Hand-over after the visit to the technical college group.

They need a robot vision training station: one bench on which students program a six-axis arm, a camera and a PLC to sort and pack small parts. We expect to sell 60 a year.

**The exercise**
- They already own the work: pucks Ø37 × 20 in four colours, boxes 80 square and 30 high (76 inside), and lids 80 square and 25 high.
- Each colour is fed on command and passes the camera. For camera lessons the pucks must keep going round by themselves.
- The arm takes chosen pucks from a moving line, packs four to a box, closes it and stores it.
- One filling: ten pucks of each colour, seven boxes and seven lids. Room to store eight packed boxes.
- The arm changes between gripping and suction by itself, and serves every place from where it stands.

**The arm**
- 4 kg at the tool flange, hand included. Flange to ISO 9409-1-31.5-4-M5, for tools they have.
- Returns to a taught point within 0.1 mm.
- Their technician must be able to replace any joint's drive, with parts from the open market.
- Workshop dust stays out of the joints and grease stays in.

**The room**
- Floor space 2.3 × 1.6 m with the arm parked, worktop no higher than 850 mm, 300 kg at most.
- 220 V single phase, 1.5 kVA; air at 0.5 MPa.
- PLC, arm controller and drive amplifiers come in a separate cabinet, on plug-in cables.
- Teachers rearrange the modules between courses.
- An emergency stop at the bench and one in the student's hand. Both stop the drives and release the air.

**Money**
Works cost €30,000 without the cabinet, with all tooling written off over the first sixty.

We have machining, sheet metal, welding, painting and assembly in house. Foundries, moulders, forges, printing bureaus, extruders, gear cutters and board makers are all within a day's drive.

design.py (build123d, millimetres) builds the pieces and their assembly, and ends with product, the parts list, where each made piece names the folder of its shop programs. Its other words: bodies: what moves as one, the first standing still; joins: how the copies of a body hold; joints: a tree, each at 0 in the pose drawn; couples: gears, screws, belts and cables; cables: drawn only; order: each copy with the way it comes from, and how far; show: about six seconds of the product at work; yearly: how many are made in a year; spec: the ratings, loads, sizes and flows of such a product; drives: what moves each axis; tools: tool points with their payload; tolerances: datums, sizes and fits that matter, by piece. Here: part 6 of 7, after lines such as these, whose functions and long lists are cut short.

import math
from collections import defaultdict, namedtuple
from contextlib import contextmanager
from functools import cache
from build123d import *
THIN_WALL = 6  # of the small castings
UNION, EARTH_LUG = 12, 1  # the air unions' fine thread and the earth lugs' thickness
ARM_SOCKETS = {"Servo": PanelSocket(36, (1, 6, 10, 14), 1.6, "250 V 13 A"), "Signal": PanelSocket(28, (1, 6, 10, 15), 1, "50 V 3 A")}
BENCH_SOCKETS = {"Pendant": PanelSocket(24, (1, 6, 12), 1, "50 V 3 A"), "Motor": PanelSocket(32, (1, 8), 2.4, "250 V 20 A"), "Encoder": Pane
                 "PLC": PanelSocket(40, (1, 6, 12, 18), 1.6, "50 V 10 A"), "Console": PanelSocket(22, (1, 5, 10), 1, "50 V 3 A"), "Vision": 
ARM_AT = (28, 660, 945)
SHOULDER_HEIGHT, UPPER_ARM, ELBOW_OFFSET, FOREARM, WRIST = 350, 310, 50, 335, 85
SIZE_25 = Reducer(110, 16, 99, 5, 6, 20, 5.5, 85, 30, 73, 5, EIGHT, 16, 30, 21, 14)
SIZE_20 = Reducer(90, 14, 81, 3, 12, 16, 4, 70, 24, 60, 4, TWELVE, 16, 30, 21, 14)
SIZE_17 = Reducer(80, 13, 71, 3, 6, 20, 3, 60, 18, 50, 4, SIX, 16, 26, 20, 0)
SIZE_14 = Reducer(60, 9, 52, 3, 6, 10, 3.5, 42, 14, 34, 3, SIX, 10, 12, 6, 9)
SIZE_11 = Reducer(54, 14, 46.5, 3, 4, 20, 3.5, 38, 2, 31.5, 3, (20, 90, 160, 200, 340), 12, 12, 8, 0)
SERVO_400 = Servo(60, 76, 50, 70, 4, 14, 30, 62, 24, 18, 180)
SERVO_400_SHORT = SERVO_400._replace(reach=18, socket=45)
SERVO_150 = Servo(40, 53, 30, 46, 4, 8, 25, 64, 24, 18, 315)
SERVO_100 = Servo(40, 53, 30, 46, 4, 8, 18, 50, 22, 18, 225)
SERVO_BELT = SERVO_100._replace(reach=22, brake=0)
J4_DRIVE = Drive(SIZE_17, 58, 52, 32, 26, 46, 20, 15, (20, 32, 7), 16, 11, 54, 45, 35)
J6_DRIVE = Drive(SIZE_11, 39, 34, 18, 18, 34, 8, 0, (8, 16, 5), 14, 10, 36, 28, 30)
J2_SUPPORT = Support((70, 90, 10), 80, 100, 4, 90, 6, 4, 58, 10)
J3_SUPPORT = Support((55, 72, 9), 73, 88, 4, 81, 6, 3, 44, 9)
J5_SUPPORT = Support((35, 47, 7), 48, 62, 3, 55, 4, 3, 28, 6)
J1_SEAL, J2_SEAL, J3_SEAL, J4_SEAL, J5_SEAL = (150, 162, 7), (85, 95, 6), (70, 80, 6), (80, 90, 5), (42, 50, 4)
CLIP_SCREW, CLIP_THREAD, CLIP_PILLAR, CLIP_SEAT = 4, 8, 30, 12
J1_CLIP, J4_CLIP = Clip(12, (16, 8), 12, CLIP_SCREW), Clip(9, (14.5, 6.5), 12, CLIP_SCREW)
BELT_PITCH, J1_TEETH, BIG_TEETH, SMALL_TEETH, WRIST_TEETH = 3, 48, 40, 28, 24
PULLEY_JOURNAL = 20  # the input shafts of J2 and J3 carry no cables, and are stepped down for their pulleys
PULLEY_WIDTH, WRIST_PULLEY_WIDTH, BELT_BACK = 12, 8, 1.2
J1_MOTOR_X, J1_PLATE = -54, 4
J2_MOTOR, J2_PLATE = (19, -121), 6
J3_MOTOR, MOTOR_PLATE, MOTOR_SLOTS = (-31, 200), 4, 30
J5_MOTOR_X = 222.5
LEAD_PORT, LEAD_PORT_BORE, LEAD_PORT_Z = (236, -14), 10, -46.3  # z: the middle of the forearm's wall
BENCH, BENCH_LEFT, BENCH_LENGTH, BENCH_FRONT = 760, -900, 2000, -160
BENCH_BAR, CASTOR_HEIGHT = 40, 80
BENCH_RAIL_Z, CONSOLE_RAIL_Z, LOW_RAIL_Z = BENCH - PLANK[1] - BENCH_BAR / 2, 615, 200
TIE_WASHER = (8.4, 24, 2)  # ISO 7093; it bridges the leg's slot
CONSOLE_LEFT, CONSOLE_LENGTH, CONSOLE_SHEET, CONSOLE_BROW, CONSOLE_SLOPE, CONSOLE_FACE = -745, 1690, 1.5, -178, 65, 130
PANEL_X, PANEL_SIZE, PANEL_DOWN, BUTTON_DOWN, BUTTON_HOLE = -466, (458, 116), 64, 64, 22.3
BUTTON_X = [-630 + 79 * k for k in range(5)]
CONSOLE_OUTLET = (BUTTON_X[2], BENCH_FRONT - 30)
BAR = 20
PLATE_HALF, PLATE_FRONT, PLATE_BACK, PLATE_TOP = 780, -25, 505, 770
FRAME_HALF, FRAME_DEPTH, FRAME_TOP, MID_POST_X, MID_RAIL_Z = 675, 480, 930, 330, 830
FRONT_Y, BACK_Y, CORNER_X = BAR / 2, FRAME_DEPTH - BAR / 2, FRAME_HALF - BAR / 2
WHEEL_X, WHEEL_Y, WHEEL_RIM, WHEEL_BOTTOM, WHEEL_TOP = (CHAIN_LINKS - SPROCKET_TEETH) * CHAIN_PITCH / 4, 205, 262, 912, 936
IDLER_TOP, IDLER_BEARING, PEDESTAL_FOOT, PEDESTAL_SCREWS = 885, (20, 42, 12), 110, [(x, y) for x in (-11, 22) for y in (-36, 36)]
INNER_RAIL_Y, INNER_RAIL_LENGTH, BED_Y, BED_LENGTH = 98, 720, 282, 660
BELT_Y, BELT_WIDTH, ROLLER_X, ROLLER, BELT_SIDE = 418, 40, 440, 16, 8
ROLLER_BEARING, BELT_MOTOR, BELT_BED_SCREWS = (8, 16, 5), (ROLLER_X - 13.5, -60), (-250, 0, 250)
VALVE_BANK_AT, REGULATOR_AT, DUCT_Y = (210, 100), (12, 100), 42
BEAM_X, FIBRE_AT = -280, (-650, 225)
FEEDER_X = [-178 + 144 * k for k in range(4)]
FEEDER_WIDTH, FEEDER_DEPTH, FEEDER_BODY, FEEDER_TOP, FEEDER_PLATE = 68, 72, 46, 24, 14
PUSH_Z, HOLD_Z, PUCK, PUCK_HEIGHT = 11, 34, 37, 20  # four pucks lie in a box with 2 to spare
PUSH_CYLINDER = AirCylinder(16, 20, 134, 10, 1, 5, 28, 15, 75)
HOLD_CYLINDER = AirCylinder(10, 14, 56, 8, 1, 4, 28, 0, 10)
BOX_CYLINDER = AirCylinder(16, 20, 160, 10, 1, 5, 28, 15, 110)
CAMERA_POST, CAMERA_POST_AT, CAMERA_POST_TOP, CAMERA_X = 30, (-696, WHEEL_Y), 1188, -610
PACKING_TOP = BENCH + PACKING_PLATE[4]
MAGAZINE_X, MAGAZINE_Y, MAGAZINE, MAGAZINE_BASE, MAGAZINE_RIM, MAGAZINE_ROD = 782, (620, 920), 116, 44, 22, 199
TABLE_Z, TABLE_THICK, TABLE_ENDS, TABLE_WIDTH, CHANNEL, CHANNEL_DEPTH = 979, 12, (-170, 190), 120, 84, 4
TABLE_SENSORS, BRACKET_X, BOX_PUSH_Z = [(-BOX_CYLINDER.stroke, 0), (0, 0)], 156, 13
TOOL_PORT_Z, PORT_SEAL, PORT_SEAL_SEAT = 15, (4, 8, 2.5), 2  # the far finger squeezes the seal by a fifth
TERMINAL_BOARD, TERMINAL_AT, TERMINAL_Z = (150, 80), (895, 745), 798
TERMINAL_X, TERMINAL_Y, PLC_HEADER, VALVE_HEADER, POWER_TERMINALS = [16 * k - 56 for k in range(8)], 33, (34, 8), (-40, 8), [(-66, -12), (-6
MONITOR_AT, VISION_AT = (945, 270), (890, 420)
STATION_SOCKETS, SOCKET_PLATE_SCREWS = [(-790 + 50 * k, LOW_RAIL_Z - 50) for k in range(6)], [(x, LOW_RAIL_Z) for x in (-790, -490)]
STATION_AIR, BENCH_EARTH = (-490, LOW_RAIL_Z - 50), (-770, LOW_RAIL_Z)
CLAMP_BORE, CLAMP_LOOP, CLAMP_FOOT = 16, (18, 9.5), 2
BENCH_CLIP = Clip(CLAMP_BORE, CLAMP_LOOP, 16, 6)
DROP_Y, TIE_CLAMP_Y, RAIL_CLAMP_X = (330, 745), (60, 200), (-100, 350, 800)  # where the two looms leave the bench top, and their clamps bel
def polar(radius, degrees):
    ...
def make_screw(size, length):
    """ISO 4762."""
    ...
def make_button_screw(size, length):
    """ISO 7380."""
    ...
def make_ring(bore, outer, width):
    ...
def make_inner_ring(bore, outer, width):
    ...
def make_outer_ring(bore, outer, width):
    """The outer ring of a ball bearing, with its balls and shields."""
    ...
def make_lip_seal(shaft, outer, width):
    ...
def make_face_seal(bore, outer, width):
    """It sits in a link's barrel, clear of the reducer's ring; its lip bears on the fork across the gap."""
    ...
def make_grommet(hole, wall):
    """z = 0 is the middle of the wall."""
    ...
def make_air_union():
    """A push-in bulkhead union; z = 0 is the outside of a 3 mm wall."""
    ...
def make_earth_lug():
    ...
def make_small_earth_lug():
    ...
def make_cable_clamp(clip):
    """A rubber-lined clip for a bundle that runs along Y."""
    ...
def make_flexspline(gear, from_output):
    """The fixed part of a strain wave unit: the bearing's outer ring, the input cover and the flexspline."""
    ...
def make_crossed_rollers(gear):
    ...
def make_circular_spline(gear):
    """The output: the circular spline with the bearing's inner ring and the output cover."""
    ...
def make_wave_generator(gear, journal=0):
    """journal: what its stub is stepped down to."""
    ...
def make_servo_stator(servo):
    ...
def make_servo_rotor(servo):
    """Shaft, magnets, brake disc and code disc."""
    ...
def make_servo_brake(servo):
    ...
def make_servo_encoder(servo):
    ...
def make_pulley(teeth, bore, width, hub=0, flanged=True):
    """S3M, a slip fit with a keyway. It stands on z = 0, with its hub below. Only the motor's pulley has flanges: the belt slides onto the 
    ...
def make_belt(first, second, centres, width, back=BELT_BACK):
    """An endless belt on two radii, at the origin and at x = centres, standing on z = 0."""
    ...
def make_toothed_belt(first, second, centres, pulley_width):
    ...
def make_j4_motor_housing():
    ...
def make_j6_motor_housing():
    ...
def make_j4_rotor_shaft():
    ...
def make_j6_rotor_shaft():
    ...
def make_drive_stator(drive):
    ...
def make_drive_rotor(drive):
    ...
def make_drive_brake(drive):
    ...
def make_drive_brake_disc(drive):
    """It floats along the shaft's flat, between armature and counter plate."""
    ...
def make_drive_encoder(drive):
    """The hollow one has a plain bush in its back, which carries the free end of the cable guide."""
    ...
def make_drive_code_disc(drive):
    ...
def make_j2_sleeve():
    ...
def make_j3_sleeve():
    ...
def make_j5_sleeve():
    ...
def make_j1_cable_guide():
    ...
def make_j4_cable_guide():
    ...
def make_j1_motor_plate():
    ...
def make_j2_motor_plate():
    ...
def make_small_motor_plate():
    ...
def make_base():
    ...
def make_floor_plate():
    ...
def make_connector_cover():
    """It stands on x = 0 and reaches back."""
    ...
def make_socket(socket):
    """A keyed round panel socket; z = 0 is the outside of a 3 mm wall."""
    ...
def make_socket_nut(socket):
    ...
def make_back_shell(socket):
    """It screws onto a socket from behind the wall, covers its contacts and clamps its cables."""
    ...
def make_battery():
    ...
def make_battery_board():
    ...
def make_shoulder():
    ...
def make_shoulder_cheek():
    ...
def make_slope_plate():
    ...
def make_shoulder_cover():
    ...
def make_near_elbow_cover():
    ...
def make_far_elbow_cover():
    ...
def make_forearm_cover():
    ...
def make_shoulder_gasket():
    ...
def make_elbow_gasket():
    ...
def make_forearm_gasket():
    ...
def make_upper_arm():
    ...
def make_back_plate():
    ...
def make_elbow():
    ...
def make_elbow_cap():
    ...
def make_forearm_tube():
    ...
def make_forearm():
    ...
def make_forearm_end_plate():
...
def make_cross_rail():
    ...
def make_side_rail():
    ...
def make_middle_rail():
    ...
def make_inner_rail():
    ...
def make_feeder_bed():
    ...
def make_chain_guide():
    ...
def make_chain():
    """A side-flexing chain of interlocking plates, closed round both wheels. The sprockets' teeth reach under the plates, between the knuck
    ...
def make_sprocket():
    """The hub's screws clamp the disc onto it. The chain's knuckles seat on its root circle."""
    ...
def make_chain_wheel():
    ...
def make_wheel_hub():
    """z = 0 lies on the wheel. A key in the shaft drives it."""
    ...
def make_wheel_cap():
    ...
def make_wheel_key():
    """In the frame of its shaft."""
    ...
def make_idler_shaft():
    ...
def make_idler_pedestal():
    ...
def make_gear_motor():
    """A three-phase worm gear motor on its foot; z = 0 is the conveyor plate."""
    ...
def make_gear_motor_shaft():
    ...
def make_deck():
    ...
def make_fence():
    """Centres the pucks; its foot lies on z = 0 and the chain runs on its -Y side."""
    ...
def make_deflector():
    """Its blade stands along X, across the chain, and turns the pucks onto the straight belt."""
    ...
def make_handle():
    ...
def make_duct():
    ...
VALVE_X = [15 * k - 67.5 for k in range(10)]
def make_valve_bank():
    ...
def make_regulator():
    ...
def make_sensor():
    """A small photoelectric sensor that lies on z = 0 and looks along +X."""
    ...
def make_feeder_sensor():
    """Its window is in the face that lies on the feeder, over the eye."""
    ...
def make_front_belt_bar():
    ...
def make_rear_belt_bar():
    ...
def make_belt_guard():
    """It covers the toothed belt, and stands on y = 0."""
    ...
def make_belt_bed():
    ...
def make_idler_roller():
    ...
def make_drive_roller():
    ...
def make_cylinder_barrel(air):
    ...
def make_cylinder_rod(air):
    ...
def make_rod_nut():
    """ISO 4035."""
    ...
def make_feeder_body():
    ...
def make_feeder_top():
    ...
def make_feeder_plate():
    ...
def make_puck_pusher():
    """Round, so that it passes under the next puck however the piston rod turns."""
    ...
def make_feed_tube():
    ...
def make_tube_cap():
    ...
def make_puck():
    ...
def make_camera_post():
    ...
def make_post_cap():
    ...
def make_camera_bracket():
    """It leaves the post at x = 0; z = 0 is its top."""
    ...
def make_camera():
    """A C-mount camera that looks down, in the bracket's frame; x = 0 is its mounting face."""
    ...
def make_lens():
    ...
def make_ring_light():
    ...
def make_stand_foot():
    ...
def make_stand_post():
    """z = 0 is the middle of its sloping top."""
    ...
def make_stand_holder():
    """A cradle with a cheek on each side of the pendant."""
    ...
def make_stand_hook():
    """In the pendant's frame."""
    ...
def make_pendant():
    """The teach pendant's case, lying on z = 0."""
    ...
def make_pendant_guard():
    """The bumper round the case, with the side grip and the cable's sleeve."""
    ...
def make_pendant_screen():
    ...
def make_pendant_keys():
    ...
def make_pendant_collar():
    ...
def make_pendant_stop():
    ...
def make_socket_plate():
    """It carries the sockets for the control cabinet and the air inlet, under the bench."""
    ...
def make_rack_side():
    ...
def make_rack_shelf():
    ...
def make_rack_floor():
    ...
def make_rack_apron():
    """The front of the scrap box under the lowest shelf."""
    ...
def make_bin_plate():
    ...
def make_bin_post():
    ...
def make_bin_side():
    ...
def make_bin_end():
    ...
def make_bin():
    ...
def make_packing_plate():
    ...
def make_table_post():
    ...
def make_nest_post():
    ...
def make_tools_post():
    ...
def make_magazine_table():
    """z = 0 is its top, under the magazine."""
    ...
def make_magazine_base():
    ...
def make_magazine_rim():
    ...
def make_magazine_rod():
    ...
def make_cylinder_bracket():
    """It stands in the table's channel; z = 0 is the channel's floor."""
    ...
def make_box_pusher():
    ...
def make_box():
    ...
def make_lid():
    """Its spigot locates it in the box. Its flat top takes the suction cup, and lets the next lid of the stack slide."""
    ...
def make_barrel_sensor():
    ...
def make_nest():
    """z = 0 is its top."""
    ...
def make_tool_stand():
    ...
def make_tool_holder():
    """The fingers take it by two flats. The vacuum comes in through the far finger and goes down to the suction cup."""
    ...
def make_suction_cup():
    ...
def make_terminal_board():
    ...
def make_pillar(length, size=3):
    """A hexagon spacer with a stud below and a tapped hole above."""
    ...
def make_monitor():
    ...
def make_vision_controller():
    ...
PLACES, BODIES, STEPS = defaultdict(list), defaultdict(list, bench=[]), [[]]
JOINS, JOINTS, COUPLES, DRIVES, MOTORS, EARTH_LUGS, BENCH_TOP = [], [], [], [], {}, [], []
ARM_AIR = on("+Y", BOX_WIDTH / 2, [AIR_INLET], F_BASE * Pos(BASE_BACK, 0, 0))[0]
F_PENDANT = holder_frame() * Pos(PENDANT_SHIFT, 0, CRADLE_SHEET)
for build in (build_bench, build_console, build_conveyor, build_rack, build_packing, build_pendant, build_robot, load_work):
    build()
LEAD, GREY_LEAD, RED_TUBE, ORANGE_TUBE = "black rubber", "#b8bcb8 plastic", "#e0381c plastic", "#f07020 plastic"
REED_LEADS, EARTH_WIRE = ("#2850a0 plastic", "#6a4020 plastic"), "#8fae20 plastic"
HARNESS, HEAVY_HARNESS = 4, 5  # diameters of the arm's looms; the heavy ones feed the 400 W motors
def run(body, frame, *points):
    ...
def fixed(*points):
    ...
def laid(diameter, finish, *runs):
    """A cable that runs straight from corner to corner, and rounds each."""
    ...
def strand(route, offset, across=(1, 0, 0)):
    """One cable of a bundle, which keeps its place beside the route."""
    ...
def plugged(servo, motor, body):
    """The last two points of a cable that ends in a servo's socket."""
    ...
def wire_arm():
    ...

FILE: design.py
def wire_station():
    board_x, board_y, board_z, floor = *TERMINAL_AT, TERMINAL_Z + 6, PLATE_TOP + 8
    bank_x, bank_y = VALVE_BANK_AT[0], VALVE_BANK_AT[1] + 30

    def to_board(k, x):
        """From x, along the back of the conveyor plate, to the kth terminal of the front row."""
        y, turn = 430 - 3.2 * k, 700 + 3.2 * k
        return fixed((x, y, floor), (turn, y, floor), (turn, board_y - 58, floor + 3 * k), (board_x + TERMINAL_X[k] - 30, board_y - 58, board_z), (board_x + TERMINAL_X[k], board_y - 54, board_z),
                     (board_x + TERMINAL_X[k], board_y - TERMINAL_Y, board_z))

    def to_rear_row(k, dx=0):
        return fixed((board_x + TERMINAL_X[k] + dx, board_y + 70, board_z), (board_x + TERMINAL_X[k] + dx, board_y + TERMINAL_Y, board_z))

    def to_socket(name):
        """Through the back shell's clamp."""
        x, z = STATION_SOCKETS[list(BENCH_SOCKETS).index(name)]
        return fixed((x, BENCH_FRONT + 150, z + 20), (x, BENCH_FRONT + 130, z), (x, BENCH_FRONT + 11, z))

    def down_edge(out, x, y):
        """Over an end of the bench, and through the clamp on its bearer."""
        return fixed((x + out * 34, y, floor + 16), (x + out * CLAMP_LOOP[1], y, BENCH - 16), (x + out * CLAMP_LOOP[1], y, BENCH - 130))

    edge, over_tie = BENCH_LEFT + BENCH_LENGTH, SIDE_RAIL_Z + BENCH_BAR / 2 + CLAMP_LOOP[1]
    left_x, right_x, rail = LEG_X[0] + CLAMP_LOOP[0], LEG_X[1] - CLAMP_LOOP[0], (BENCH_FRONT + BENCH_BAR + CLAMP_LOOP[1], LOW_RAIL_Z + CLAMP_LOOP[0])
    left_route = fixed((-700, DROP_Y[0], PLATE_TOP + CLAMP_LOOP[1]), (-830, DROP_Y[0], PLATE_TOP + CLAMP_LOOP[1])) + down_edge(-1, BENCH_LEFT, DROP_Y[0]) + fixed((left_x, 200, over_tie), (left_x, -10, over_tie))
    right_route = fixed((edge - 70, DROP_Y[1], 810)) + down_edge(1, edge, DROP_Y[1]) + fixed((right_x, 420, over_tie), (right_x, 0, over_tie), (960, *rail), (-300, *rail))

    def left_loom(*offset):
        return strand(left_route, offset, (0, 1, 0))

    def right_loom(*offset):
        return strand(right_route, offset, (0, 1, 0))

    def in_duct(k, start, end):
        return fixed((start, DUCT_Y - 8 + 4 * k, floor + 4), (end, DUCT_Y - 8 + 4 * k, floor + 4))

    def over_edge(y):
        return fixed((BENCH_LEFT - 54, y, floor), (BENCH_LEFT - 16, y, 560))

    def to_valve(k, n, x, y):
        port, z = bank_x + VALVE_X[k], PLATE_TOP + 12 + 16 * n
        return fixed((x, y, z), (port, y, z), (port, bank_y, z))

    for k, x in enumerate(FEEDER_X):
        nose, drop = BED_Y - FEEDER_DEPTH / 2 - FEEDER_PLATE, x + (54, 54, 54, 32)[k]
        ports = [(air.outer / 2 + 22, nose - back, FRAME_TOP + z) for air, z in ((PUSH_CYLINDER, PUSH_Z), (HOLD_CYLINDER, HOLD_Z)) for back in (9, air.length - 7)]
        for n, (dx, y, z) in enumerate(ports):
            down = (drop + 4.2 * (n % 2), 180 + 4.2 * (n // 2))
            laid(4, RED_TUBE, fixed((x + dx, y, z), (x + dx + 26, y, z + 2), (*down, FRAME_TOP - 4), (*down, 860)), to_valve(2 * k + n // 2, n % 2, down[0], 206 + 8.4 * k + 4.2 * (n // 2)))
        gap = BED_Y - 2 * BAR - 5
        laid(3, LEAD, fixed((x - FEEDER_WIDTH / 2 - 6, BED_Y - 24, FRAME_TOP + 20), (x - 44, gap, FRAME_TOP + 20), (x - 44, gap, 896), (x - 44, 320, 890)), to_board(k, x - 44))
        laid(3, GREY_LEAD, fixed((x - 9.5, nose - 24, FRAME_TOP + PUSH_Z), (x - 24, nose - 50, FRAME_TOP + 12), (x - 38, gap - 4, FRAME_TOP - 2), (x - 38, gap, 896), (x - 38, 320, 890)), to_board(4 + k, x - 38))
    rear = [(690, 440, floor + 8), (690, board_y + 90, floor + 8)]
    laid(3, LEAD, fixed((BEAM_X, BACK_Y + 10, FRAME_TOP + 7), (BEAM_X, FRAME_DEPTH + 20, FRAME_TOP + 7), (BEAM_X, FRAME_DEPTH + 14, 820), (BEAM_X + 40, 440, floor + 8), *rear), to_rear_row(0))
    laid(3, LEAD, fixed((-CORNER_X - 10, FIBRE_AT[1] + 8, FRAME_TOP + 7), (-FRAME_HALF - 22, FIBRE_AT[1] + 20, FRAME_TOP + 7), (-FRAME_HALF - 12, 270, 820), (-560, 200, floor + 4)),
         in_duct(0, -460, 460), fixed((620, 120, floor + 4), (620, 400, floor + 8), *rear), to_rear_row(1))
    laid(5, GREY_LEAD, fixed((bank_x + 76, VALVE_BANK_AT[1], PLATE_TOP + 30), (bank_x + 130, VALVE_BANK_AT[1], PLATE_TOP + 30), (350, 390, floor + 10), (740, 390, floor + 10), (740, board_y + VALVE_HEADER[1], 850),
                             (board_x + VALVE_HEADER[0], board_y + VALVE_HEADER[1], 850), (board_x + VALVE_HEADER[0], board_y + VALVE_HEADER[1], board_z)))
    laid(6, RED_TUBE, fixed((REGULATOR_AT[0] + 30, REGULATOR_AT[1], PLATE_TOP + 72), (86, REGULATOR_AT[1], PLATE_TOP + 72), (92, REGULATOR_AT[1], PLATE_TOP + 22), (bank_x - 76, REGULATOR_AT[1], PLATE_TOP + 22)))
    air_x, air_z = STATION_AIR
    laid(6, LEAD, fixed((air_x, BENCH_FRONT + 11, air_z), (air_x, BENCH_FRONT + 100, air_z), (air_x, BENCH_FRONT + 110, 300)), over_edge(300)[::-1],
         fixed((-620, 300, floor), (-560, REGULATOR_AT[1], floor), (-90, REGULATOR_AT[1], floor), (-70, REGULATOR_AT[1], PLATE_TOP + 72), (REGULATOR_AT[0] - 30, REGULATOR_AT[1], PLATE_TOP + 72)))
    behind = ARM_AT[1] + 130
    laid(HARNESS, LEAD, fixed((bank_x + 76, 88, PLATE_TOP + 14), (bank_x + 104, 88, PLATE_TOP + 14), (300, 160, 820), (300, 520, 820), (190, 560, floor), (190, behind, floor), (-30, behind, floor), (-40, behind, 1030)),
         run("bench", ARM_AIR, (0, 0, 50), (0, 0, 10)))
    frame_lug, plate_lug, riser_lug = (run("bench", lug, (18, 0, 2.4), (40, 0, 8)) for lug in EARTH_LUGS)
    laid(3, EARTH_WIRE, frame_lug, to_socket("Motor")[1:])
    laid(3, EARTH_WIRE, plate_lug, left_loom(5, 3.5)[1:], to_socket("Motor"))
    laid(3, EARTH_WIRE, riser_lug, fixed((-90, 490, floor), (-600, 490, floor), (-610, 340, floor)), left_loom(2, 5.5), to_socket("Motor"))
    for k, y in enumerate(MAGAZINE_Y):
        for n, (dx, _) in enumerate(TABLE_SENSORS):
            laid(3, GREY_LEAD, fixed((MAGAZINE_X + dx, y, TABLE_Z - 50), (MAGAZINE_X + dx, y, 880), (800, board_y + 80, 860)), to_rear_row(2 + 2 * k + n))
        nose, z = MAGAZINE_X + BRACKET_X + 4, TABLE_Z - CHANNEL_DEPTH + BOX_PUSH_Z
        for dx, finish in zip((0, 5), REED_LEADS):
            laid(2, finish, fixed((nose + 50 + dx, y - 9, z), (nose + 56 + dx, y - 30, z), (nose + 50 + dx, y - 30, 880), (960 + dx, board_y + 80, 850)), to_rear_row(6 + k, dx))
        for n, back in enumerate((9, BOX_CYLINDER.length - 7)):
            lane = 1020 + 4.2 * (2 * k + n)
            laid(4, RED_TUBE, fixed((nose + back, y + 32, z), (nose + back, y + 84, z), (lane, y + 70, 860), (lane, 510, 800), (800, 510, 800), (790, 300, 800)), to_valve(8 + k, n, 540, 270 + 4.2 * k))
    post_x, y, top = CAMERA_POST_AT[0], CAMERA_POST_AT[1], CAMERA_POST_TOP
    laid(6, "#e8e6d8 plastic", fixed((CAMERA_X + 14, y, top + 30), (CAMERA_X + 12, y, top + 56), (-650, y - 10, top + 46), (post_x - 8, y - 28, top - 16), (post_x - 8, y - 24, 1000), (post_x - 30, y - 22, 860),
                                     (post_x - 30, 300, 800), (-500, 450, floor + 16), (780, 450, floor + 16), (VISION_AT[0] - 55, VISION_AT[1] + 20, 800)))
    light, monitor, supply = (fixed((board_x + 1.5 * x, board_y + y, board_z), (board_x + x, board_y + y, board_z)) for x, y in POWER_TERMINALS)
    laid(3, LEAD, fixed((CAMERA_X - 13, y, top - 92), (-640, y, 1066), (-668, y + 22, 1010), (-686, y + 44, 980), (-686, y + 46, 800), (-550, 200, floor + 4)),
         in_duct(1, -460, 460), fixed((612, 120, floor + 4), (612, 380, floor + 8), (732, 400, floor + 8), (732, board_y - 12, 800)), light)
    laid(4, LEAD, fixed((MONITOR_AT[0] - 100, MONITOR_AT[1] + 16, 900), (MONITOR_AT[0] - 100, 325, 900), (812, 340, 820), (812, 540, 820), (770, 600, 820), (770, board_y + 12, board_z)), monitor)
    laid(7, GREY_LEAD, fixed((VISION_AT[0] + 55, VISION_AT[1] + 30, 830), (1000, VISION_AT[1] + 30, 830), (990, DROP_Y[1] - 60, 820)), right_loom(-4.5, 0), to_socket("Vision"))
    coil = REGULATOR_AT[0], REGULATOR_AT[1] + 45
    laid(3, LEAD, fixed((*coil, PLATE_TOP + 72), (coil[0], coil[1] + 20, PLATE_TOP + 72), (-55, coil[1], floor + 16), (-55, DUCT_Y + 50, floor + 6)), in_duct(2, -55, -440),
         fixed((-540, 200, floor + 4), (-620, DROP_Y[0] - 6, floor)), left_loom(-2, 5.5), to_socket("Console"))
    laid(6, LEAD, fixed((VISION_AT[0] + 10, VISION_AT[1] - 70, 900), (VISION_AT[0] + 10, 318, 900), (VISION_AT[0] + 4, 318, 960), (VISION_AT[0] + 4, MONITOR_AT[1] + 16, 960)))
    laid(7, LEAD, fixed((-WHEEL_X + 200, WHEEL_Y + 27, PLATE_TOP + 108), (-WHEEL_X + 200, 300, PLATE_TOP + 108), (-340, DROP_Y[0] - 4, floor)), left_loom(-4, -1), to_socket("Motor"))
    from_servo = plugged(SERVO_BELT, "belt motor", "bench")[::-1]
    for diameter, y, offset, socket in ((5, 344, (2, -4.5), "Motor"), (4, 350, (3.5, 0), "Encoder")):
        laid(diameter, LEAD, from_servo, fixed((ROLLER_X - 70, y + 20, 870), (ROLLER_X - 100, y, floor), (-600, y, floor)), left_loom(*offset), to_socket(socket))
    laid(9, GREY_LEAD, fixed((board_x + PLC_HEADER[0], board_y + PLC_HEADER[1], board_z), (board_x + PLC_HEADER[0], board_y + PLC_HEADER[1], 870)), right_loom(3.5, 0), to_socket("PLC"))
    laid(5, LEAD, supply[::-1], right_loom(-1, 5.3), to_socket("PLC"))
    face, (outlet_x, outlet_y) = console_frame(), CONSOLE_OUTLET
    for k, x in enumerate(BUTTON_X):
        dx, dy = polar(3, 72 * k)
        laid(3, LEAD, run("bench", face, (x, BUTTON_DOWN, 26), (x, BUTTON_DOWN, 44)), fixed((outlet_x + dx, outlet_y + dy, CONSOLE_CHIN[1] + 24), (outlet_x + dx, outlet_y + dy, 540)), to_socket("Console"))
    laid(8, "#d02a20 plastic", run("pendant", F_PENDANT, (0, -220, 24), (0, -262, 24)), fixed((-822, -186, 760), (-806, -186, 520), (-790, -50, 300)), to_socket("Pendant"))


wire_arm()
wire_station()


def copies(name, piece):
    return [place * piece for place in PLACES[name]]


if __name__ == "__main__":
    assembly = Compound(children=[
        *copies("Bench rail", make_bench_rail()),  # Bench rail
        *copies("Earth lug", make_earth_lug()),  # Earth lug
        *copies("Bench leg", make_bench_leg()),  # Bench leg
        *copies("Riser leg", make_riser_leg()),  # Riser leg
        *copies("Bench brace", make_bench_brace()),  # Bench brace
        *copies("Bench tie", make_bench_tie()),  # Bench tie
        *copies("Tie washer", make_ring(*TIE_WASHER)),  # Tie washer
        *copies("Castor", make_castor()),  # Castor
        *copies("Bench bearer", make_bench_bearer()),  # Bench bearer
        *copies("Bench plank", make_bench_plank()),  # Bench plank
        *copies("Riser plank", make_riser_plank()),  # Riser plank
        *copies("Console", make_console()),  # Console
        *copies("Console floor", make_console_floor()),  # Console floor
        *copies("Console end", make_console_end()),  # Console end
        *copies("Grommet", make_grommet(20, CONSOLE_SHEET)),  # Grommet
        *copies("Button plate", make_button_plate()),  # Button plate
        *copies("Reset body", make_button_body()),  # Reset body
        *copies("Reset cap", make_button_cap()),  # Reset cap
        *copies("Button nut", make_ring(22, 28, 6)),  # Button nut
        *copies("Start body", make_button_body()),  # Start body
        *copies("Start cap", make_button_cap()),  # Start cap
        *copies("Stop body", make_button_body()),  # Stop body
        *copies("Stop cap", make_button_cap()),  # Stop cap
        *copies("Run body", make_button_body()),  # Run body
        *copies("Run cap", make_button_cap()),  # Run cap
        *copies("Emergency body", make_button_body()),  # Emergency body
        *copies("Emergency cap", make_mushroom_cap()),  # Emergency cap
        *copies("Socket plate", make_socket_plate()),  # Socket plate
        *copies("Pendant socket", make_socket(BENCH_SOCKETS["Pendant"])),  # Pendant socket
        *copies("Pendant back shell", make_back_shell(BENCH_SOCKETS["Pendant"])),  # Pendant back shell
        *copies("Motor socket", make_socket(BENCH_SOCKETS["Motor"])),  # Motor socket
        *copies("Motor back shell", make_back_shell(BENCH_SOCKETS["Motor"])),  # Motor back shell
        *copies("Encoder socket", make_socket(BENCH_SOCKETS["Encoder"])),  # Encoder socket
        *copies("Encoder back shell", make_back_shell(BENCH_SOCKETS["Encoder"])),  # Encoder back shell
        *copies("PLC socket", make_socket(BENCH_SOCKETS["PLC"])),  # PLC socket
        *copies("PLC back shell", make_back_shell(BENCH_SOCKETS["PLC"])),  # PLC back shell
        *copies("Console socket", make_socket(BENCH_SOCKETS["Console"])),  # Console socket
        *copies("Console back shell", make_back_shell(BENCH_SOCKETS["Console"])),  # Console back shell
        *copies("Vision socket", make_socket(BENCH_SOCKETS["Vision"])),  # Vision socket
        *copies("Vision back shell", make_back_shell(BENCH_SOCKETS["Vision"])),  # Vision back shell
        *copies("Servo socket", make_socket(ARM_SOCKETS["Servo"])),  # Servo socket
        *copies("Servo socket nut", make_socket_nut(ARM_SOCKETS["Servo"])),  # Servo socket nut
        *copies("Signal socket", make_socket(ARM_SOCKETS["Signal"])),  # Signal socket
        *copies("Signal socket nut", make_socket_nut(ARM_SOCKETS["Signal"])),  # Signal socket nut
        *copies("Cable clamp", make_cable_clamp(BENCH_CLIP)),  # Cable clamp
        *copies("Small earth lug", make_small_earth_lug()),  # Small earth lug
        *copies("Air union", make_air_union()),  # Air union
        *copies("Union nut", make_ring(UNION, UNION + 3, 4)),  # Union nut
        *copies("Conveyor plate", make_conveyor_plate()),  # Conveyor plate
        *copies("Valve bank", make_valve_bank()),  # Valve bank
        *copies("Regulator", make_regulator()),  # Regulator
        *copies("Duct", make_duct()),  # Duct
        *copies("Handle", make_handle()),  # Handle
        *copies("Gear motor", make_gear_motor()),  # Gear motor
        *copies("Gear motor shaft", make_gear_motor_shaft()),  # Gear motor shaft
        *copies("Idler pedestal", make_idler_pedestal()),  # Idler pedestal
        *copies("Idler inner ring", make_inner_ring(*IDLER_BEARING)),  # Idler inner ring
        *copies("Idler outer ring", make_outer_ring(*IDLER_BEARING)),  # Idler outer ring
        *copies("Idler shaft", make_idler_shaft()),  # Idler shaft
        *copies("Side rail", make_side_rail()),  # Side rail
        *copies("Corner post", make_corner_post()),  # Corner post
        *copies("Middle post", make_middle_post()),  # Middle post
        *copies("Middle rail", make_middle_rail()),  # Middle rail
        *copies("Gusset", make_gusset()),  # Gusset
        *copies("Camera post", make_camera_post()),  # Camera post
        *copies("Top rail", make_top_rail()),  # Top rail
        *copies("End rail", make_end_rail()),  # End rail
        *copies("Cross rail", make_cross_rail()),  # Cross rail
        *copies("Belt bed", make_belt_bed()),  # Belt bed
        *copies("Idler roller", make_idler_roller()),  # Idler roller
        *copies("Drive roller", make_drive_roller()),  # Drive roller
        *copies("Carrying belt", make_belt(ROLLER / 2, ROLLER / 2, 2 * ROLLER_X, BELT_WIDTH, back=1)),  # Carrying belt
        *copies("Front belt bar", make_front_belt_bar()),  # Front belt bar
        *copies("Roller inner ring", make_inner_ring(*ROLLER_BEARING)),  # Roller inner ring
        *copies("Roller outer ring", make_outer_ring(*ROLLER_BEARING)),  # Roller outer ring
        *copies("Rear belt bar", make_rear_belt_bar()),  # Rear belt bar
        *copies("Small servo stator", make_servo_stator(SERVO_100)),  # Small servo stator
        *copies("Small servo rotor", make_servo_rotor(SERVO_100)),  # Small servo rotor
        *copies("Small servo brake", make_servo_brake(SERVO_100)),  # Small servo brake
        *copies("Small servo encoder", make_servo_encoder(SERVO_100)),  # Small servo encoder
        *copies("Belt servo stator", make_servo_stator(SERVO_BELT)),  # Belt servo stator
        *copies("Belt servo rotor", make_servo_rotor(SERVO_BELT)),  # Belt servo rotor
        *copies("Belt servo encoder", make_servo_encoder(SERVO_BELT)),  # Belt servo encoder
        *copies("Roller pulley", make_pulley(WRIST_TEETH, ROLLER_BEARING[0], WRIST_PULLEY_WIDTH, flanged=False)),  # Roller pulley
        *copies("Small pulley", make_pulley(WRIST_TEETH, SERVO_100.shaft, WRIST_PULLEY_WIDTH)),  # Small pulley
        *copies("Roller belt", make_toothed_belt(WRIST_TEETH, WRIST_TEETH, math.dist(BELT_MOTOR, (ROLLER_X, 0)), WRIST_PULLEY_WIDTH)),  # Roller belt
        *copies("Belt guard", make_belt_guard()),  # Belt guard
        *copies("Chain guide", make_chain_guide()),  # Chain guide
        *copies("Inner rail", make_inner_rail()),  # Inner rail

        *copies("Feeder bed", make_feeder_bed()),  # Feeder bed
        *copies("Wheel key", make_wheel_key()),  # Wheel key
        *copies("Chain wheel", make_chain_wheel()),  # Chain wheel
        *copies("Sprocket", make_sprocket()),  # Sprocket
        *copies("Wheel hub", make_wheel_hub()),  # Wheel hub
        *copies("Wheel cap", make_wheel_cap()),  # Wheel cap
        *copies("Chain", make_chain()),  # Chain
        *copies("Fence", make_fence()),  # Fence
        *copies("Deflector", make_deflector()),  # Deflector
        *copies("Deck", make_deck()),  # Deck
        *copies("Beam sensor", make_sensor()),  # Beam sensor
        *copies("Fibre sensor", make_sensor()),  # Fibre sensor
        *copies("Feeder plate", make_feeder_plate()),  # Feeder plate
        *copies("Push cylinder", make_cylinder_barrel(PUSH_CYLINDER)),  # Push cylinder
        *copies("Push piston", make_cylinder_rod(PUSH_CYLINDER)),  # Push piston
        *copies("Hold cylinder", make_cylinder_barrel(HOLD_CYLINDER)),  # Hold cylinder
        *copies("Hold piston", make_cylinder_rod(HOLD_CYLINDER)),  # Hold piston
        *copies("Rod nut", make_rod_nut()),  # Rod nut
        *copies("Puck pusher", make_puck_pusher()),  # Puck pusher
        *copies("Feeder body", make_feeder_body()),  # Feeder body
        *copies("Feeder sensor", make_feeder_sensor()),  # Feeder sensor
        *copies("Feeder top", make_feeder_top()),  # Feeder top
        *copies("Feed tube", make_feed_tube()),  # Feed tube
        *copies("Tube cap", make_tube_cap()),  # Tube cap
        *copies("Post cap", make_post_cap()),  # Post cap
        *copies("Camera bracket", make_camera_bracket()),  # Camera bracket
        *copies("Camera", make_camera()),  # Camera
        *copies("Lens", make_lens()),  # Lens
        *copies("Ring light", make_ring_light()),  # Ring light
        *copies("Rack side", make_rack_side()),  # Rack side
        *copies("Rack floor", make_rack_floor()),  # Rack floor
        *copies("Rack apron", make_rack_apron()),  # Rack apron
        *copies("Rack shelf", make_rack_shelf()),  # Rack shelf
        *copies("Bin plate", make_bin_plate()),  # Bin plate
        *copies("Bin post", make_bin_post()),  # Bin post
        *copies("Bin", make_bin()),  # Bin
        *copies("Bin end", make_bin_end()),  # Bin end
        *copies("Bin side", make_bin_side()),  # Bin side
        *copies("Packing plate", make_packing_plate()),  # Packing plate
        *copies("Table post", make_table_post()),  # Table post
        *copies("Nest post", make_nest_post()),  # Nest post
        *copies("Tools post", make_tools_post()),  # Tools post
        *copies("Tall pillar", make_pillar(TERMINAL_Z - PACKING_TOP)),  # Tall pillar
        *copies("Terminal board", make_terminal_board()),  # Terminal board
        *copies("Magazine table", make_magazine_table()),  # Magazine table
        *copies("Cylinder bracket", make_cylinder_bracket()),  # Cylinder bracket
        *copies("Box cylinder", make_cylinder_barrel(BOX_CYLINDER)),  # Box cylinder
        *copies("Box piston", make_cylinder_rod(BOX_CYLINDER)),  # Box piston
        *copies("Box pusher", make_box_pusher()),  # Box pusher
        *copies("Magazine base", make_magazine_base()),  # Magazine base
        *copies("Barrel sensor", make_barrel_sensor()),  # Barrel sensor
        *copies("Magazine rod", make_magazine_rod()),  # Magazine rod
        *copies("Magazine rim", make_magazine_rim()),  # Magazine rim
        *copies("Nest", make_nest()),  # Nest
        *copies("Tool stand", make_tool_stand()),  # Tool stand
        *copies("Tool holder", make_tool_holder()),  # Tool holder
        *copies("Port seal", make_ring(*PORT_SEAL)),  # Port seal
        *copies("Suction cup", make_suction_cup()),  # Suction cup
        *copies("Monitor", make_monitor()),  # Monitor
        *copies("Vision controller", make_vision_controller()),  # Vision controller
        *copies("Stand post", make_stand_post()),  # Stand post
        *copies("Stand foot", make_stand_foot()),  # Stand foot
        *copies("Stand holder", make_stand_holder()),  # Stand holder
        *copies("Stand hook", make_stand_hook()),  # Stand hook
        *copies("Pendant", make_pendant()),  # Pendant
        *copies("Pendant guard", make_pendant_guard()),  # Pendant guard
        *copies("Pendant screen", make_pendant_screen()),  # Pendant screen
        *copies("Pendant keys", make_pendant_keys()),  # Pendant keys
        *copies("Pendant collar", make_pendant_collar()),  # Pendant collar
        *copies("Pendant stop", make_pendant_stop()),  # Pendant stop
        *copies("Riser tube", make_riser_tube()),  # Riser tube
        *copies("Riser foot", make_riser_foot()),  # Riser foot
        *copies("Riser top", make_riser_top()),  # Riser top
        *copies("Base", make_base()),  # Base
        *copies("J1 seal", make_lip_seal(*J1_SEAL)),  # J1 seal
        *copies("J1 flexspline", make_flexspline(SIZE_25, from_output=True)),  # J1 flexspline
        *copies("J1 crossed rollers", make_crossed_rollers(SIZE_25)),  # J1 crossed rollers
        *copies("J1 circular spline", make_circular_spline(SIZE_25)),  # J1 circular spline
        *copies("J1 wave generator", make_wave_generator(SIZE_25)),  # J1 wave generator
        *copies("J1 reducer pulley", make_pulley(J1_TEETH, SIZE_25.shaft, PULLEY_WIDTH, flanged=False)),  # J1 reducer pulley
        *copies("Reducer pulley", make_pulley(BIG_TEETH, PULLEY_JOURNAL, PULLEY_WIDTH, flanged=False)),  # Reducer pulley
        *copies("J1 motor plate", make_j1_motor_plate()),  # J1 motor plate
        *copies("J1 servo stator", make_servo_stator(SERVO_400_SHORT)),  # J1 servo stator
        *copies("J1 servo rotor", make_servo_rotor(SERVO_400_SHORT)),  # J1 servo rotor
        *copies("J1 servo brake", make_servo_brake(SERVO_400_SHORT)),  # J1 servo brake
        *copies("J1 servo encoder", make_servo_encoder(SERVO_400_SHORT)),  # J1 servo encoder
        *copies("J1 motor pulley", make_pulley(SMALL_TEETH, SERVO_400.shaft, PULLEY_WIDTH)),  # J1 motor pulley
        *copies("J1 belt", make_toothed_belt(J1_TEETH, SMALL_TEETH, -J1_MOTOR_X, PULLEY_WIDTH)),  # J1 belt
        *copies("Shoulder", make_shoulder()),  # Shoulder
        *copies("J1 cable guide", make_j1_cable_guide()),  # J1 cable guide
        *copies("J2 motor plate", make_j2_motor_plate()),  # J2 motor plate
        *copies("J2 servo stator", make_servo_stator(SERVO_400)),  # J2 servo stator
        *copies("J2 servo rotor", make_servo_rotor(SERVO_400)),  # J2 servo rotor
        *copies("J2 servo brake", make_servo_brake(SERVO_400)),  # J2 servo brake
        *copies("J2 servo encoder", make_servo_encoder(SERVO_400)),  # J2 servo encoder
        *copies("J2 motor pulley", make_pulley(SMALL_TEETH, SERVO_400.shaft, PULLEY_WIDTH, hub=24)),  # J2 motor pulley
        *copies("Slope plate", make_slope_plate()),  # Slope plate
        *copies("Upper arm", make_upper_arm()),  # Upper arm
        *copies("J2 seal", make_face_seal(*J2_SEAL)),  # J2 seal
        *copies("J2 flexspline", make_flexspline(SIZE_25, from_output=False)),  # J2 flexspline
        *copies("J2 crossed rollers", make_crossed_rollers(SIZE_25)),  # J2 crossed rollers
        *copies("J2 circular spline", make_circular_spline(SIZE_25)),  # J2 circular spline
        *copies("J2 wave generator", make_wave_generator(SIZE_25, PULLEY_JOURNAL)),  # J2 wave generator
        *copies("J2 inner ring", make_inner_ring(*J2_SUPPORT.bearing)),  # J2 inner ring
        *copies("J2 outer ring", make_outer_ring(*J2_SUPPORT.bearing)),  # J2 outer ring
        *copies("Shoulder cheek", make_shoulder_cheek()),  # Shoulder cheek
        *copies("J2 sleeve", make_j2_sleeve()),  # J2 sleeve
        *copies("J2 belt", make_toothed_belt(BIG_TEETH, SMALL_TEETH, math.hypot(*J2_MOTOR), PULLEY_WIDTH)),  # J2 belt
        *copies("Small motor plate", make_small_motor_plate()),  # Small motor plate
        *copies("J3 servo stator", make_servo_stator(SERVO_150)),  # J3 servo stator
        *copies("J3 servo rotor", make_servo_rotor(SERVO_150)),  # J3 servo rotor
        *copies("J3 servo brake", make_servo_brake(SERVO_150)),  # J3 servo brake
        *copies("J3 servo encoder", make_servo_encoder(SERVO_150)),  # J3 servo encoder
        *copies("J3 motor pulley", make_pulley(SMALL_TEETH, SERVO_150.shaft, PULLEY_WIDTH, hub=8)),  # J3 motor pulley
        *copies("Elbow", make_elbow()),  # Elbow
        *copies("J3 seal", make_face_seal(*J3_SEAL)),  # J3 seal
        *copies("J3 flexspline", make_flexspline(SIZE_20, from_output=False)),  # J3 flexspline
        *copies("J3 crossed rollers", make_crossed_rollers(SIZE_20)),  # J3 crossed rollers
        *copies("J3 circular spline", make_circular_spline(SIZE_20)),  # J3 circular spline
        *copies("J3 wave generator", make_wave_generator(SIZE_20, PULLEY_JOURNAL)),  # J3 wave generator
        *copies("J3 inner ring", make_inner_ring(*J3_SUPPORT.bearing)),  # J3 inner ring
        *copies("J3 outer ring", make_outer_ring(*J3_SUPPORT.bearing)),  # J3 outer ring
        *copies("J3 sleeve", make_j3_sleeve()),  # J3 sleeve
        *copies("J3 belt", make_toothed_belt(BIG_TEETH, SMALL_TEETH, math.dist(J3_MOTOR, (0, UPPER_ARM)), PULLEY_WIDTH)),  # J3 belt
        *copies("J4 motor housing", make_j4_motor_housing()),  # J4 motor housing
        *copies("J4 inner ring", make_inner_ring(*J4_DRIVE.bearing)),  # J4 inner ring
        *copies("J4 outer ring", make_outer_ring(*J4_DRIVE.bearing)),  # J4 outer ring
        *copies("J4 stator", make_drive_stator(J4_DRIVE)),  # J4 stator
        *copies("J4 rotor shaft", make_j4_rotor_shaft()),  # J4 rotor shaft
        *copies("J4 rotor", make_drive_rotor(J4_DRIVE)),  # J4 rotor
        *copies("J4 brake", make_drive_brake(J4_DRIVE)),  # J4 brake
        *copies("J4 brake disc", make_drive_brake_disc(J4_DRIVE)),  # J4 brake disc
        *copies("J4 encoder", make_drive_encoder(J4_DRIVE)),  # J4 encoder
        *copies("J4 code disc", make_drive_code_disc(J4_DRIVE)),  # J4 code disc
        *copies("J4 flexspline", make_flexspline(SIZE_17, from_output=True)),  # J4 flexspline
        *copies("J4 crossed rollers", make_crossed_rollers(SIZE_17)),  # J4 crossed rollers
        *copies("J4 circular spline", make_circular_spline(SIZE_17)),  # J4 circular spline
        *copies("J4 wave generator", make_wave_generator(SIZE_17)),  # J4 wave generator
        *copies("Forearm tube", make_forearm_tube()),  # Forearm tube
        *copies("J4 seal", make_lip_seal(*J4_SEAL)),  # J4 seal
        *copies("J4 cable guide", make_j4_cable_guide()),  # J4 cable guide
        *copies("Forearm", make_forearm()),  # Forearm
        *copies("Lead grommet", make_grommet(LEAD_PORT_BORE, THIN_WALL + 1)),  # Lead grommet
        *copies("Forearm end plate", make_forearm_end_plate()),  # Forearm end plate
        *copies("Wrist", make_wrist()),  # Wrist
        *copies("J5 seal", make_face_seal(*J5_SEAL)),  # J5 seal
        *copies("J5 flexspline", make_flexspline(SIZE_14, from_output=False)),  # J5 flexspline
        *copies("J5 crossed rollers", make_crossed_rollers(SIZE_14)),  # J5 crossed rollers
        *copies("J5 circular spline", make_circular_spline(SIZE_14)),  # J5 circular spline
        *copies("J5 wave generator", make_wave_generator(SIZE_14)),  # J5 wave generator
        *copies("J5 inner ring", make_inner_ring(*J5_SUPPORT.bearing)),  # J5 inner ring
        *copies("J5 outer ring", make_outer_ring(*J5_SUPPORT.bearing)),  # J5 outer ring
        *copies("J5 sleeve", make_j5_sleeve()),  # J5 sleeve
        *copies("Wrist pulley", make_pulley(WRIST_TEETH, SIZE_14.shaft, WRIST_PULLEY_WIDTH, flanged=False)),  # Wrist pulley
        *copies("J5 belt", make_toothed_belt(WRIST_TEETH, WRIST_TEETH, FOREARM - J5_MOTOR_X, WRIST_PULLEY_WIDTH)),  # J5 belt
        *copies("J6 motor housing", make_j6_motor_housing()),  # J6 motor housing
        *copies("J6 inner ring", make_inner_ring(*J6_DRIVE.bearing)),  # J6 inner ring
        *copies("J6 outer ring", make_outer_ring(*J6_DRIVE.bearing)),  # J6 outer ring
        *copies("J6 stator", make_drive_stator(J6_DRIVE)),  # J6 stator
        *copies("J6 rotor shaft", make_j6_rotor_shaft()),  # J6 rotor shaft
        *copies("J6 rotor", make_drive_rotor(J6_DRIVE)),  # J6 rotor
        *copies("J6 brake", make_drive_brake(J6_DRIVE)),  # J6 brake
        *copies("J6 brake disc", make_drive_brake_disc(J6_DRIVE)),  # J6 brake disc
        *copies("J6 encoder", make_drive_encoder(J6_DRIVE)),  # J6 encoder
        *copies("J6 code disc", make_drive_code_disc(J6_DRIVE)),  # J6 code disc
        *copies("J6 flexspline", make_flexspline(SIZE_11, from_output=True)),  # J6 flexspline
        *copies("J6 crossed rollers", make_crossed_rollers(SIZE_11)),  # J6 crossed rollers
        *copies("J6 circular spline", make_circular_spline(SIZE_11)),  # J6 circular spline
        *copies("J6 wave generator", make_wave_generator(SIZE_11)),  # J6 wave generator
        *copies("Tool flange", make_tool_flange()),  # Tool flange
        *copies("Shoulder gasket", make_shoulder_gasket()),  # Shoulder gasket
        *copies("Shoulder cover", make_shoulder_cover()),  # Shoulder cover
        *copies("Elbow gasket", make_elbow_gasket()),  # Elbow gasket
        *copies("Near elbow cover", make_near_elbow_cover()),  # Near elbow cover
        *copies("Far elbow cover", make_far_elbow_cover()),  # Far elbow cover
        *copies("Forearm gasket", make_forearm_gasket()),  # Forearm gasket
        *copies("Forearm cover", make_forearm_cover()),  # Forearm cover
        *copies("Back plate", make_back_plate()),  # Back plate
        *copies("Elbow cap", make_elbow_cap()),  # Elbow cap
        *copies("Floor plate", make_floor_plate()),  # Floor plate
        *copies("J1 harness clip", make_cable_clamp(J1_CLIP)),  # J1 harness clip
        *copies("J4 harness clip", make_cable_clamp(J4_CLIP)),  # J4 harness clip
        *copies("Clip pillar", make_pillar(CLIP_PILLAR, CLIP_SCREW)),  # Clip pillar
        *copies("Short pillar", make_pillar(6)),  # Short pillar
        *copies("Battery board", make_battery_board()),  # Battery board
        *copies("Battery", make_battery()),  # Battery
        *copies("Connector cover", make_connector_cover()),  # Connector cover
        *copies("Hand adapter", make_hand_adapter()),  # Hand adapter
        *copies("Gripper body", make_gripper_body()),  # Gripper body
        *copies("Gripper jaw", make_gripper_jaw()),  # Gripper jaw
        *copies("Finger", make_finger()),  # Finger
        *copies("Hose barb", make_hose_barb()),  # Hose barb
        *copies("Valve cover", make_valve_cover()),  # Valve cover
        *copies("Hand valve", make_hand_valve()),  # Hand valve
        *copies("Ejector", make_ejector()),  # Ejector
        *copies("Silencer", make_silencer()),  # Silencer
        *copies("Puck", make_puck()),  # Puck
        *copies("Lid", make_lid()),  # Lid
        *copies("Box", make_box()),  # Box
        *copies("Dowel 4x12", make_ring(0, 4, 12)),  # Dowel 4x12
        *copies("Dowel 5x8", make_ring(0, 5, 8)),  # Dowel 5x8
        *copies("Dowel 5x12", make_ring(0, 5, 12)),  # Dowel 5x12
        *copies("Slot nut M3", make_slot_nut(3, 6, 1.8, 9.6, 5, 5.6)),  # Slot nut M3
        *copies("Slot nut M4", make_slot_nut(4, 6, 1.8, 9.6, 5, 5.6)),  # Slot nut M4
        *copies("Slot nut M6", make_slot_nut(6, 8, 3, 13.4, 11, 10)),  # Slot nut M6
        *copies("Slot nut M8", make_slot_nut(8, 8, 3, 13.4, 11, 10)),  # Slot nut M8
        *copies("Button screw M3x6", make_button_screw(3, 6)),  # Button screw M3x6
        *copies("Button screw M4x8", make_button_screw(4, 8)),  # Button screw M4x8
        *copies("Button screw M6x6", make_button_screw(6, 6)),  # Button screw M6x6
        *copies("Button screw M6x10", make_button_screw(6, 10)),  # Button screw M6x10
        *copies("Button screw M6x12", make_button_screw(6, 12)),  # Button screw M6x12
        *copies("Screw M3x6", make_screw(3, 6)),  # Screw M3x6
        *copies("Screw M3x8", make_screw(3, 8)),  # Screw M3x8
        *copies("Screw M3x10", make_screw(3, 10)),  # Screw M3x10
        *copies("Screw M3x12", make_screw(3, 12)),  # Screw M3x12
        *copies("Screw M3x16", make_screw(3, 16)),  # Screw M3x16
        *copies("Screw M3x20", make_screw(3, 20)),  # Screw M3x20
        *copies("Screw M3x30", make_screw(3, 30)),  # Screw M3x30
        *copies("Screw M3x35", make_screw(3, 35)),  # Screw M3x35
        *copies("Screw M4x8", make_screw(4, 8)),  # Screw M4x8
        *copies("Screw M4x10", make_screw(4, 10)),  # Screw M4x10
        *copies("Screw M4x12", make_screw(4, 12)),  # Screw M4x12
        *copies("Screw M4x14", make_screw(4, 14)),  # Screw M4x14
        *copies("Screw M4x16", make_screw(4, 16)),  # Screw M4x16
        *copies("Screw M4x18", make_screw(4, 18)),  # Screw M4x18
        *copies("Screw M4x20", make_screw(4, 20)),  # Screw M4x20
        *copies("Screw M4x25", make_screw(4, 25)),  # Screw M4x25
        *copies("Screw M4x70", make_screw(4, 70)),  # Screw M4x70
        *copies("Screw M5x12", make_screw(5, 12)),  # Screw M5x12
        *copies("Screw M5x16", make_screw(5, 16)),  # Screw M5x16
        *copies("Screw M5x20", make_screw(5, 20)),  # Screw M5x20
        *copies("Screw M5x25", make_screw(5, 25)),  # Screw M5x25
        *copies("Screw M5x45", make_screw(5, 45)),  # Screw M5x45
        *copies("Screw M6x10", make_screw(6, 10)),  # Screw M6x10
        *copies("Screw M6x12", make_screw(6, 12)),  # Screw M6x12
        *copies("Screw M6x16", make_screw(6, 16)),  # Screw M6x16
        *copies("Screw M6x20", make_screw(6, 20)),  # Screw M6x20
        *copies("Screw M6x25", make_screw(6, 25)),  # Screw M6x25
        *copies("Screw M8x16", make_screw(8, 16)),  # Screw M8x16
        *copies("Screw M8x30", make_screw(8, 30)),  # Screw M8x30
        *copies("Screw M8x35", make_screw(8, 35)),  # Screw M8x35
        *copies("Screw M8x40", make_screw(8, 40)),  # Screw M8x40
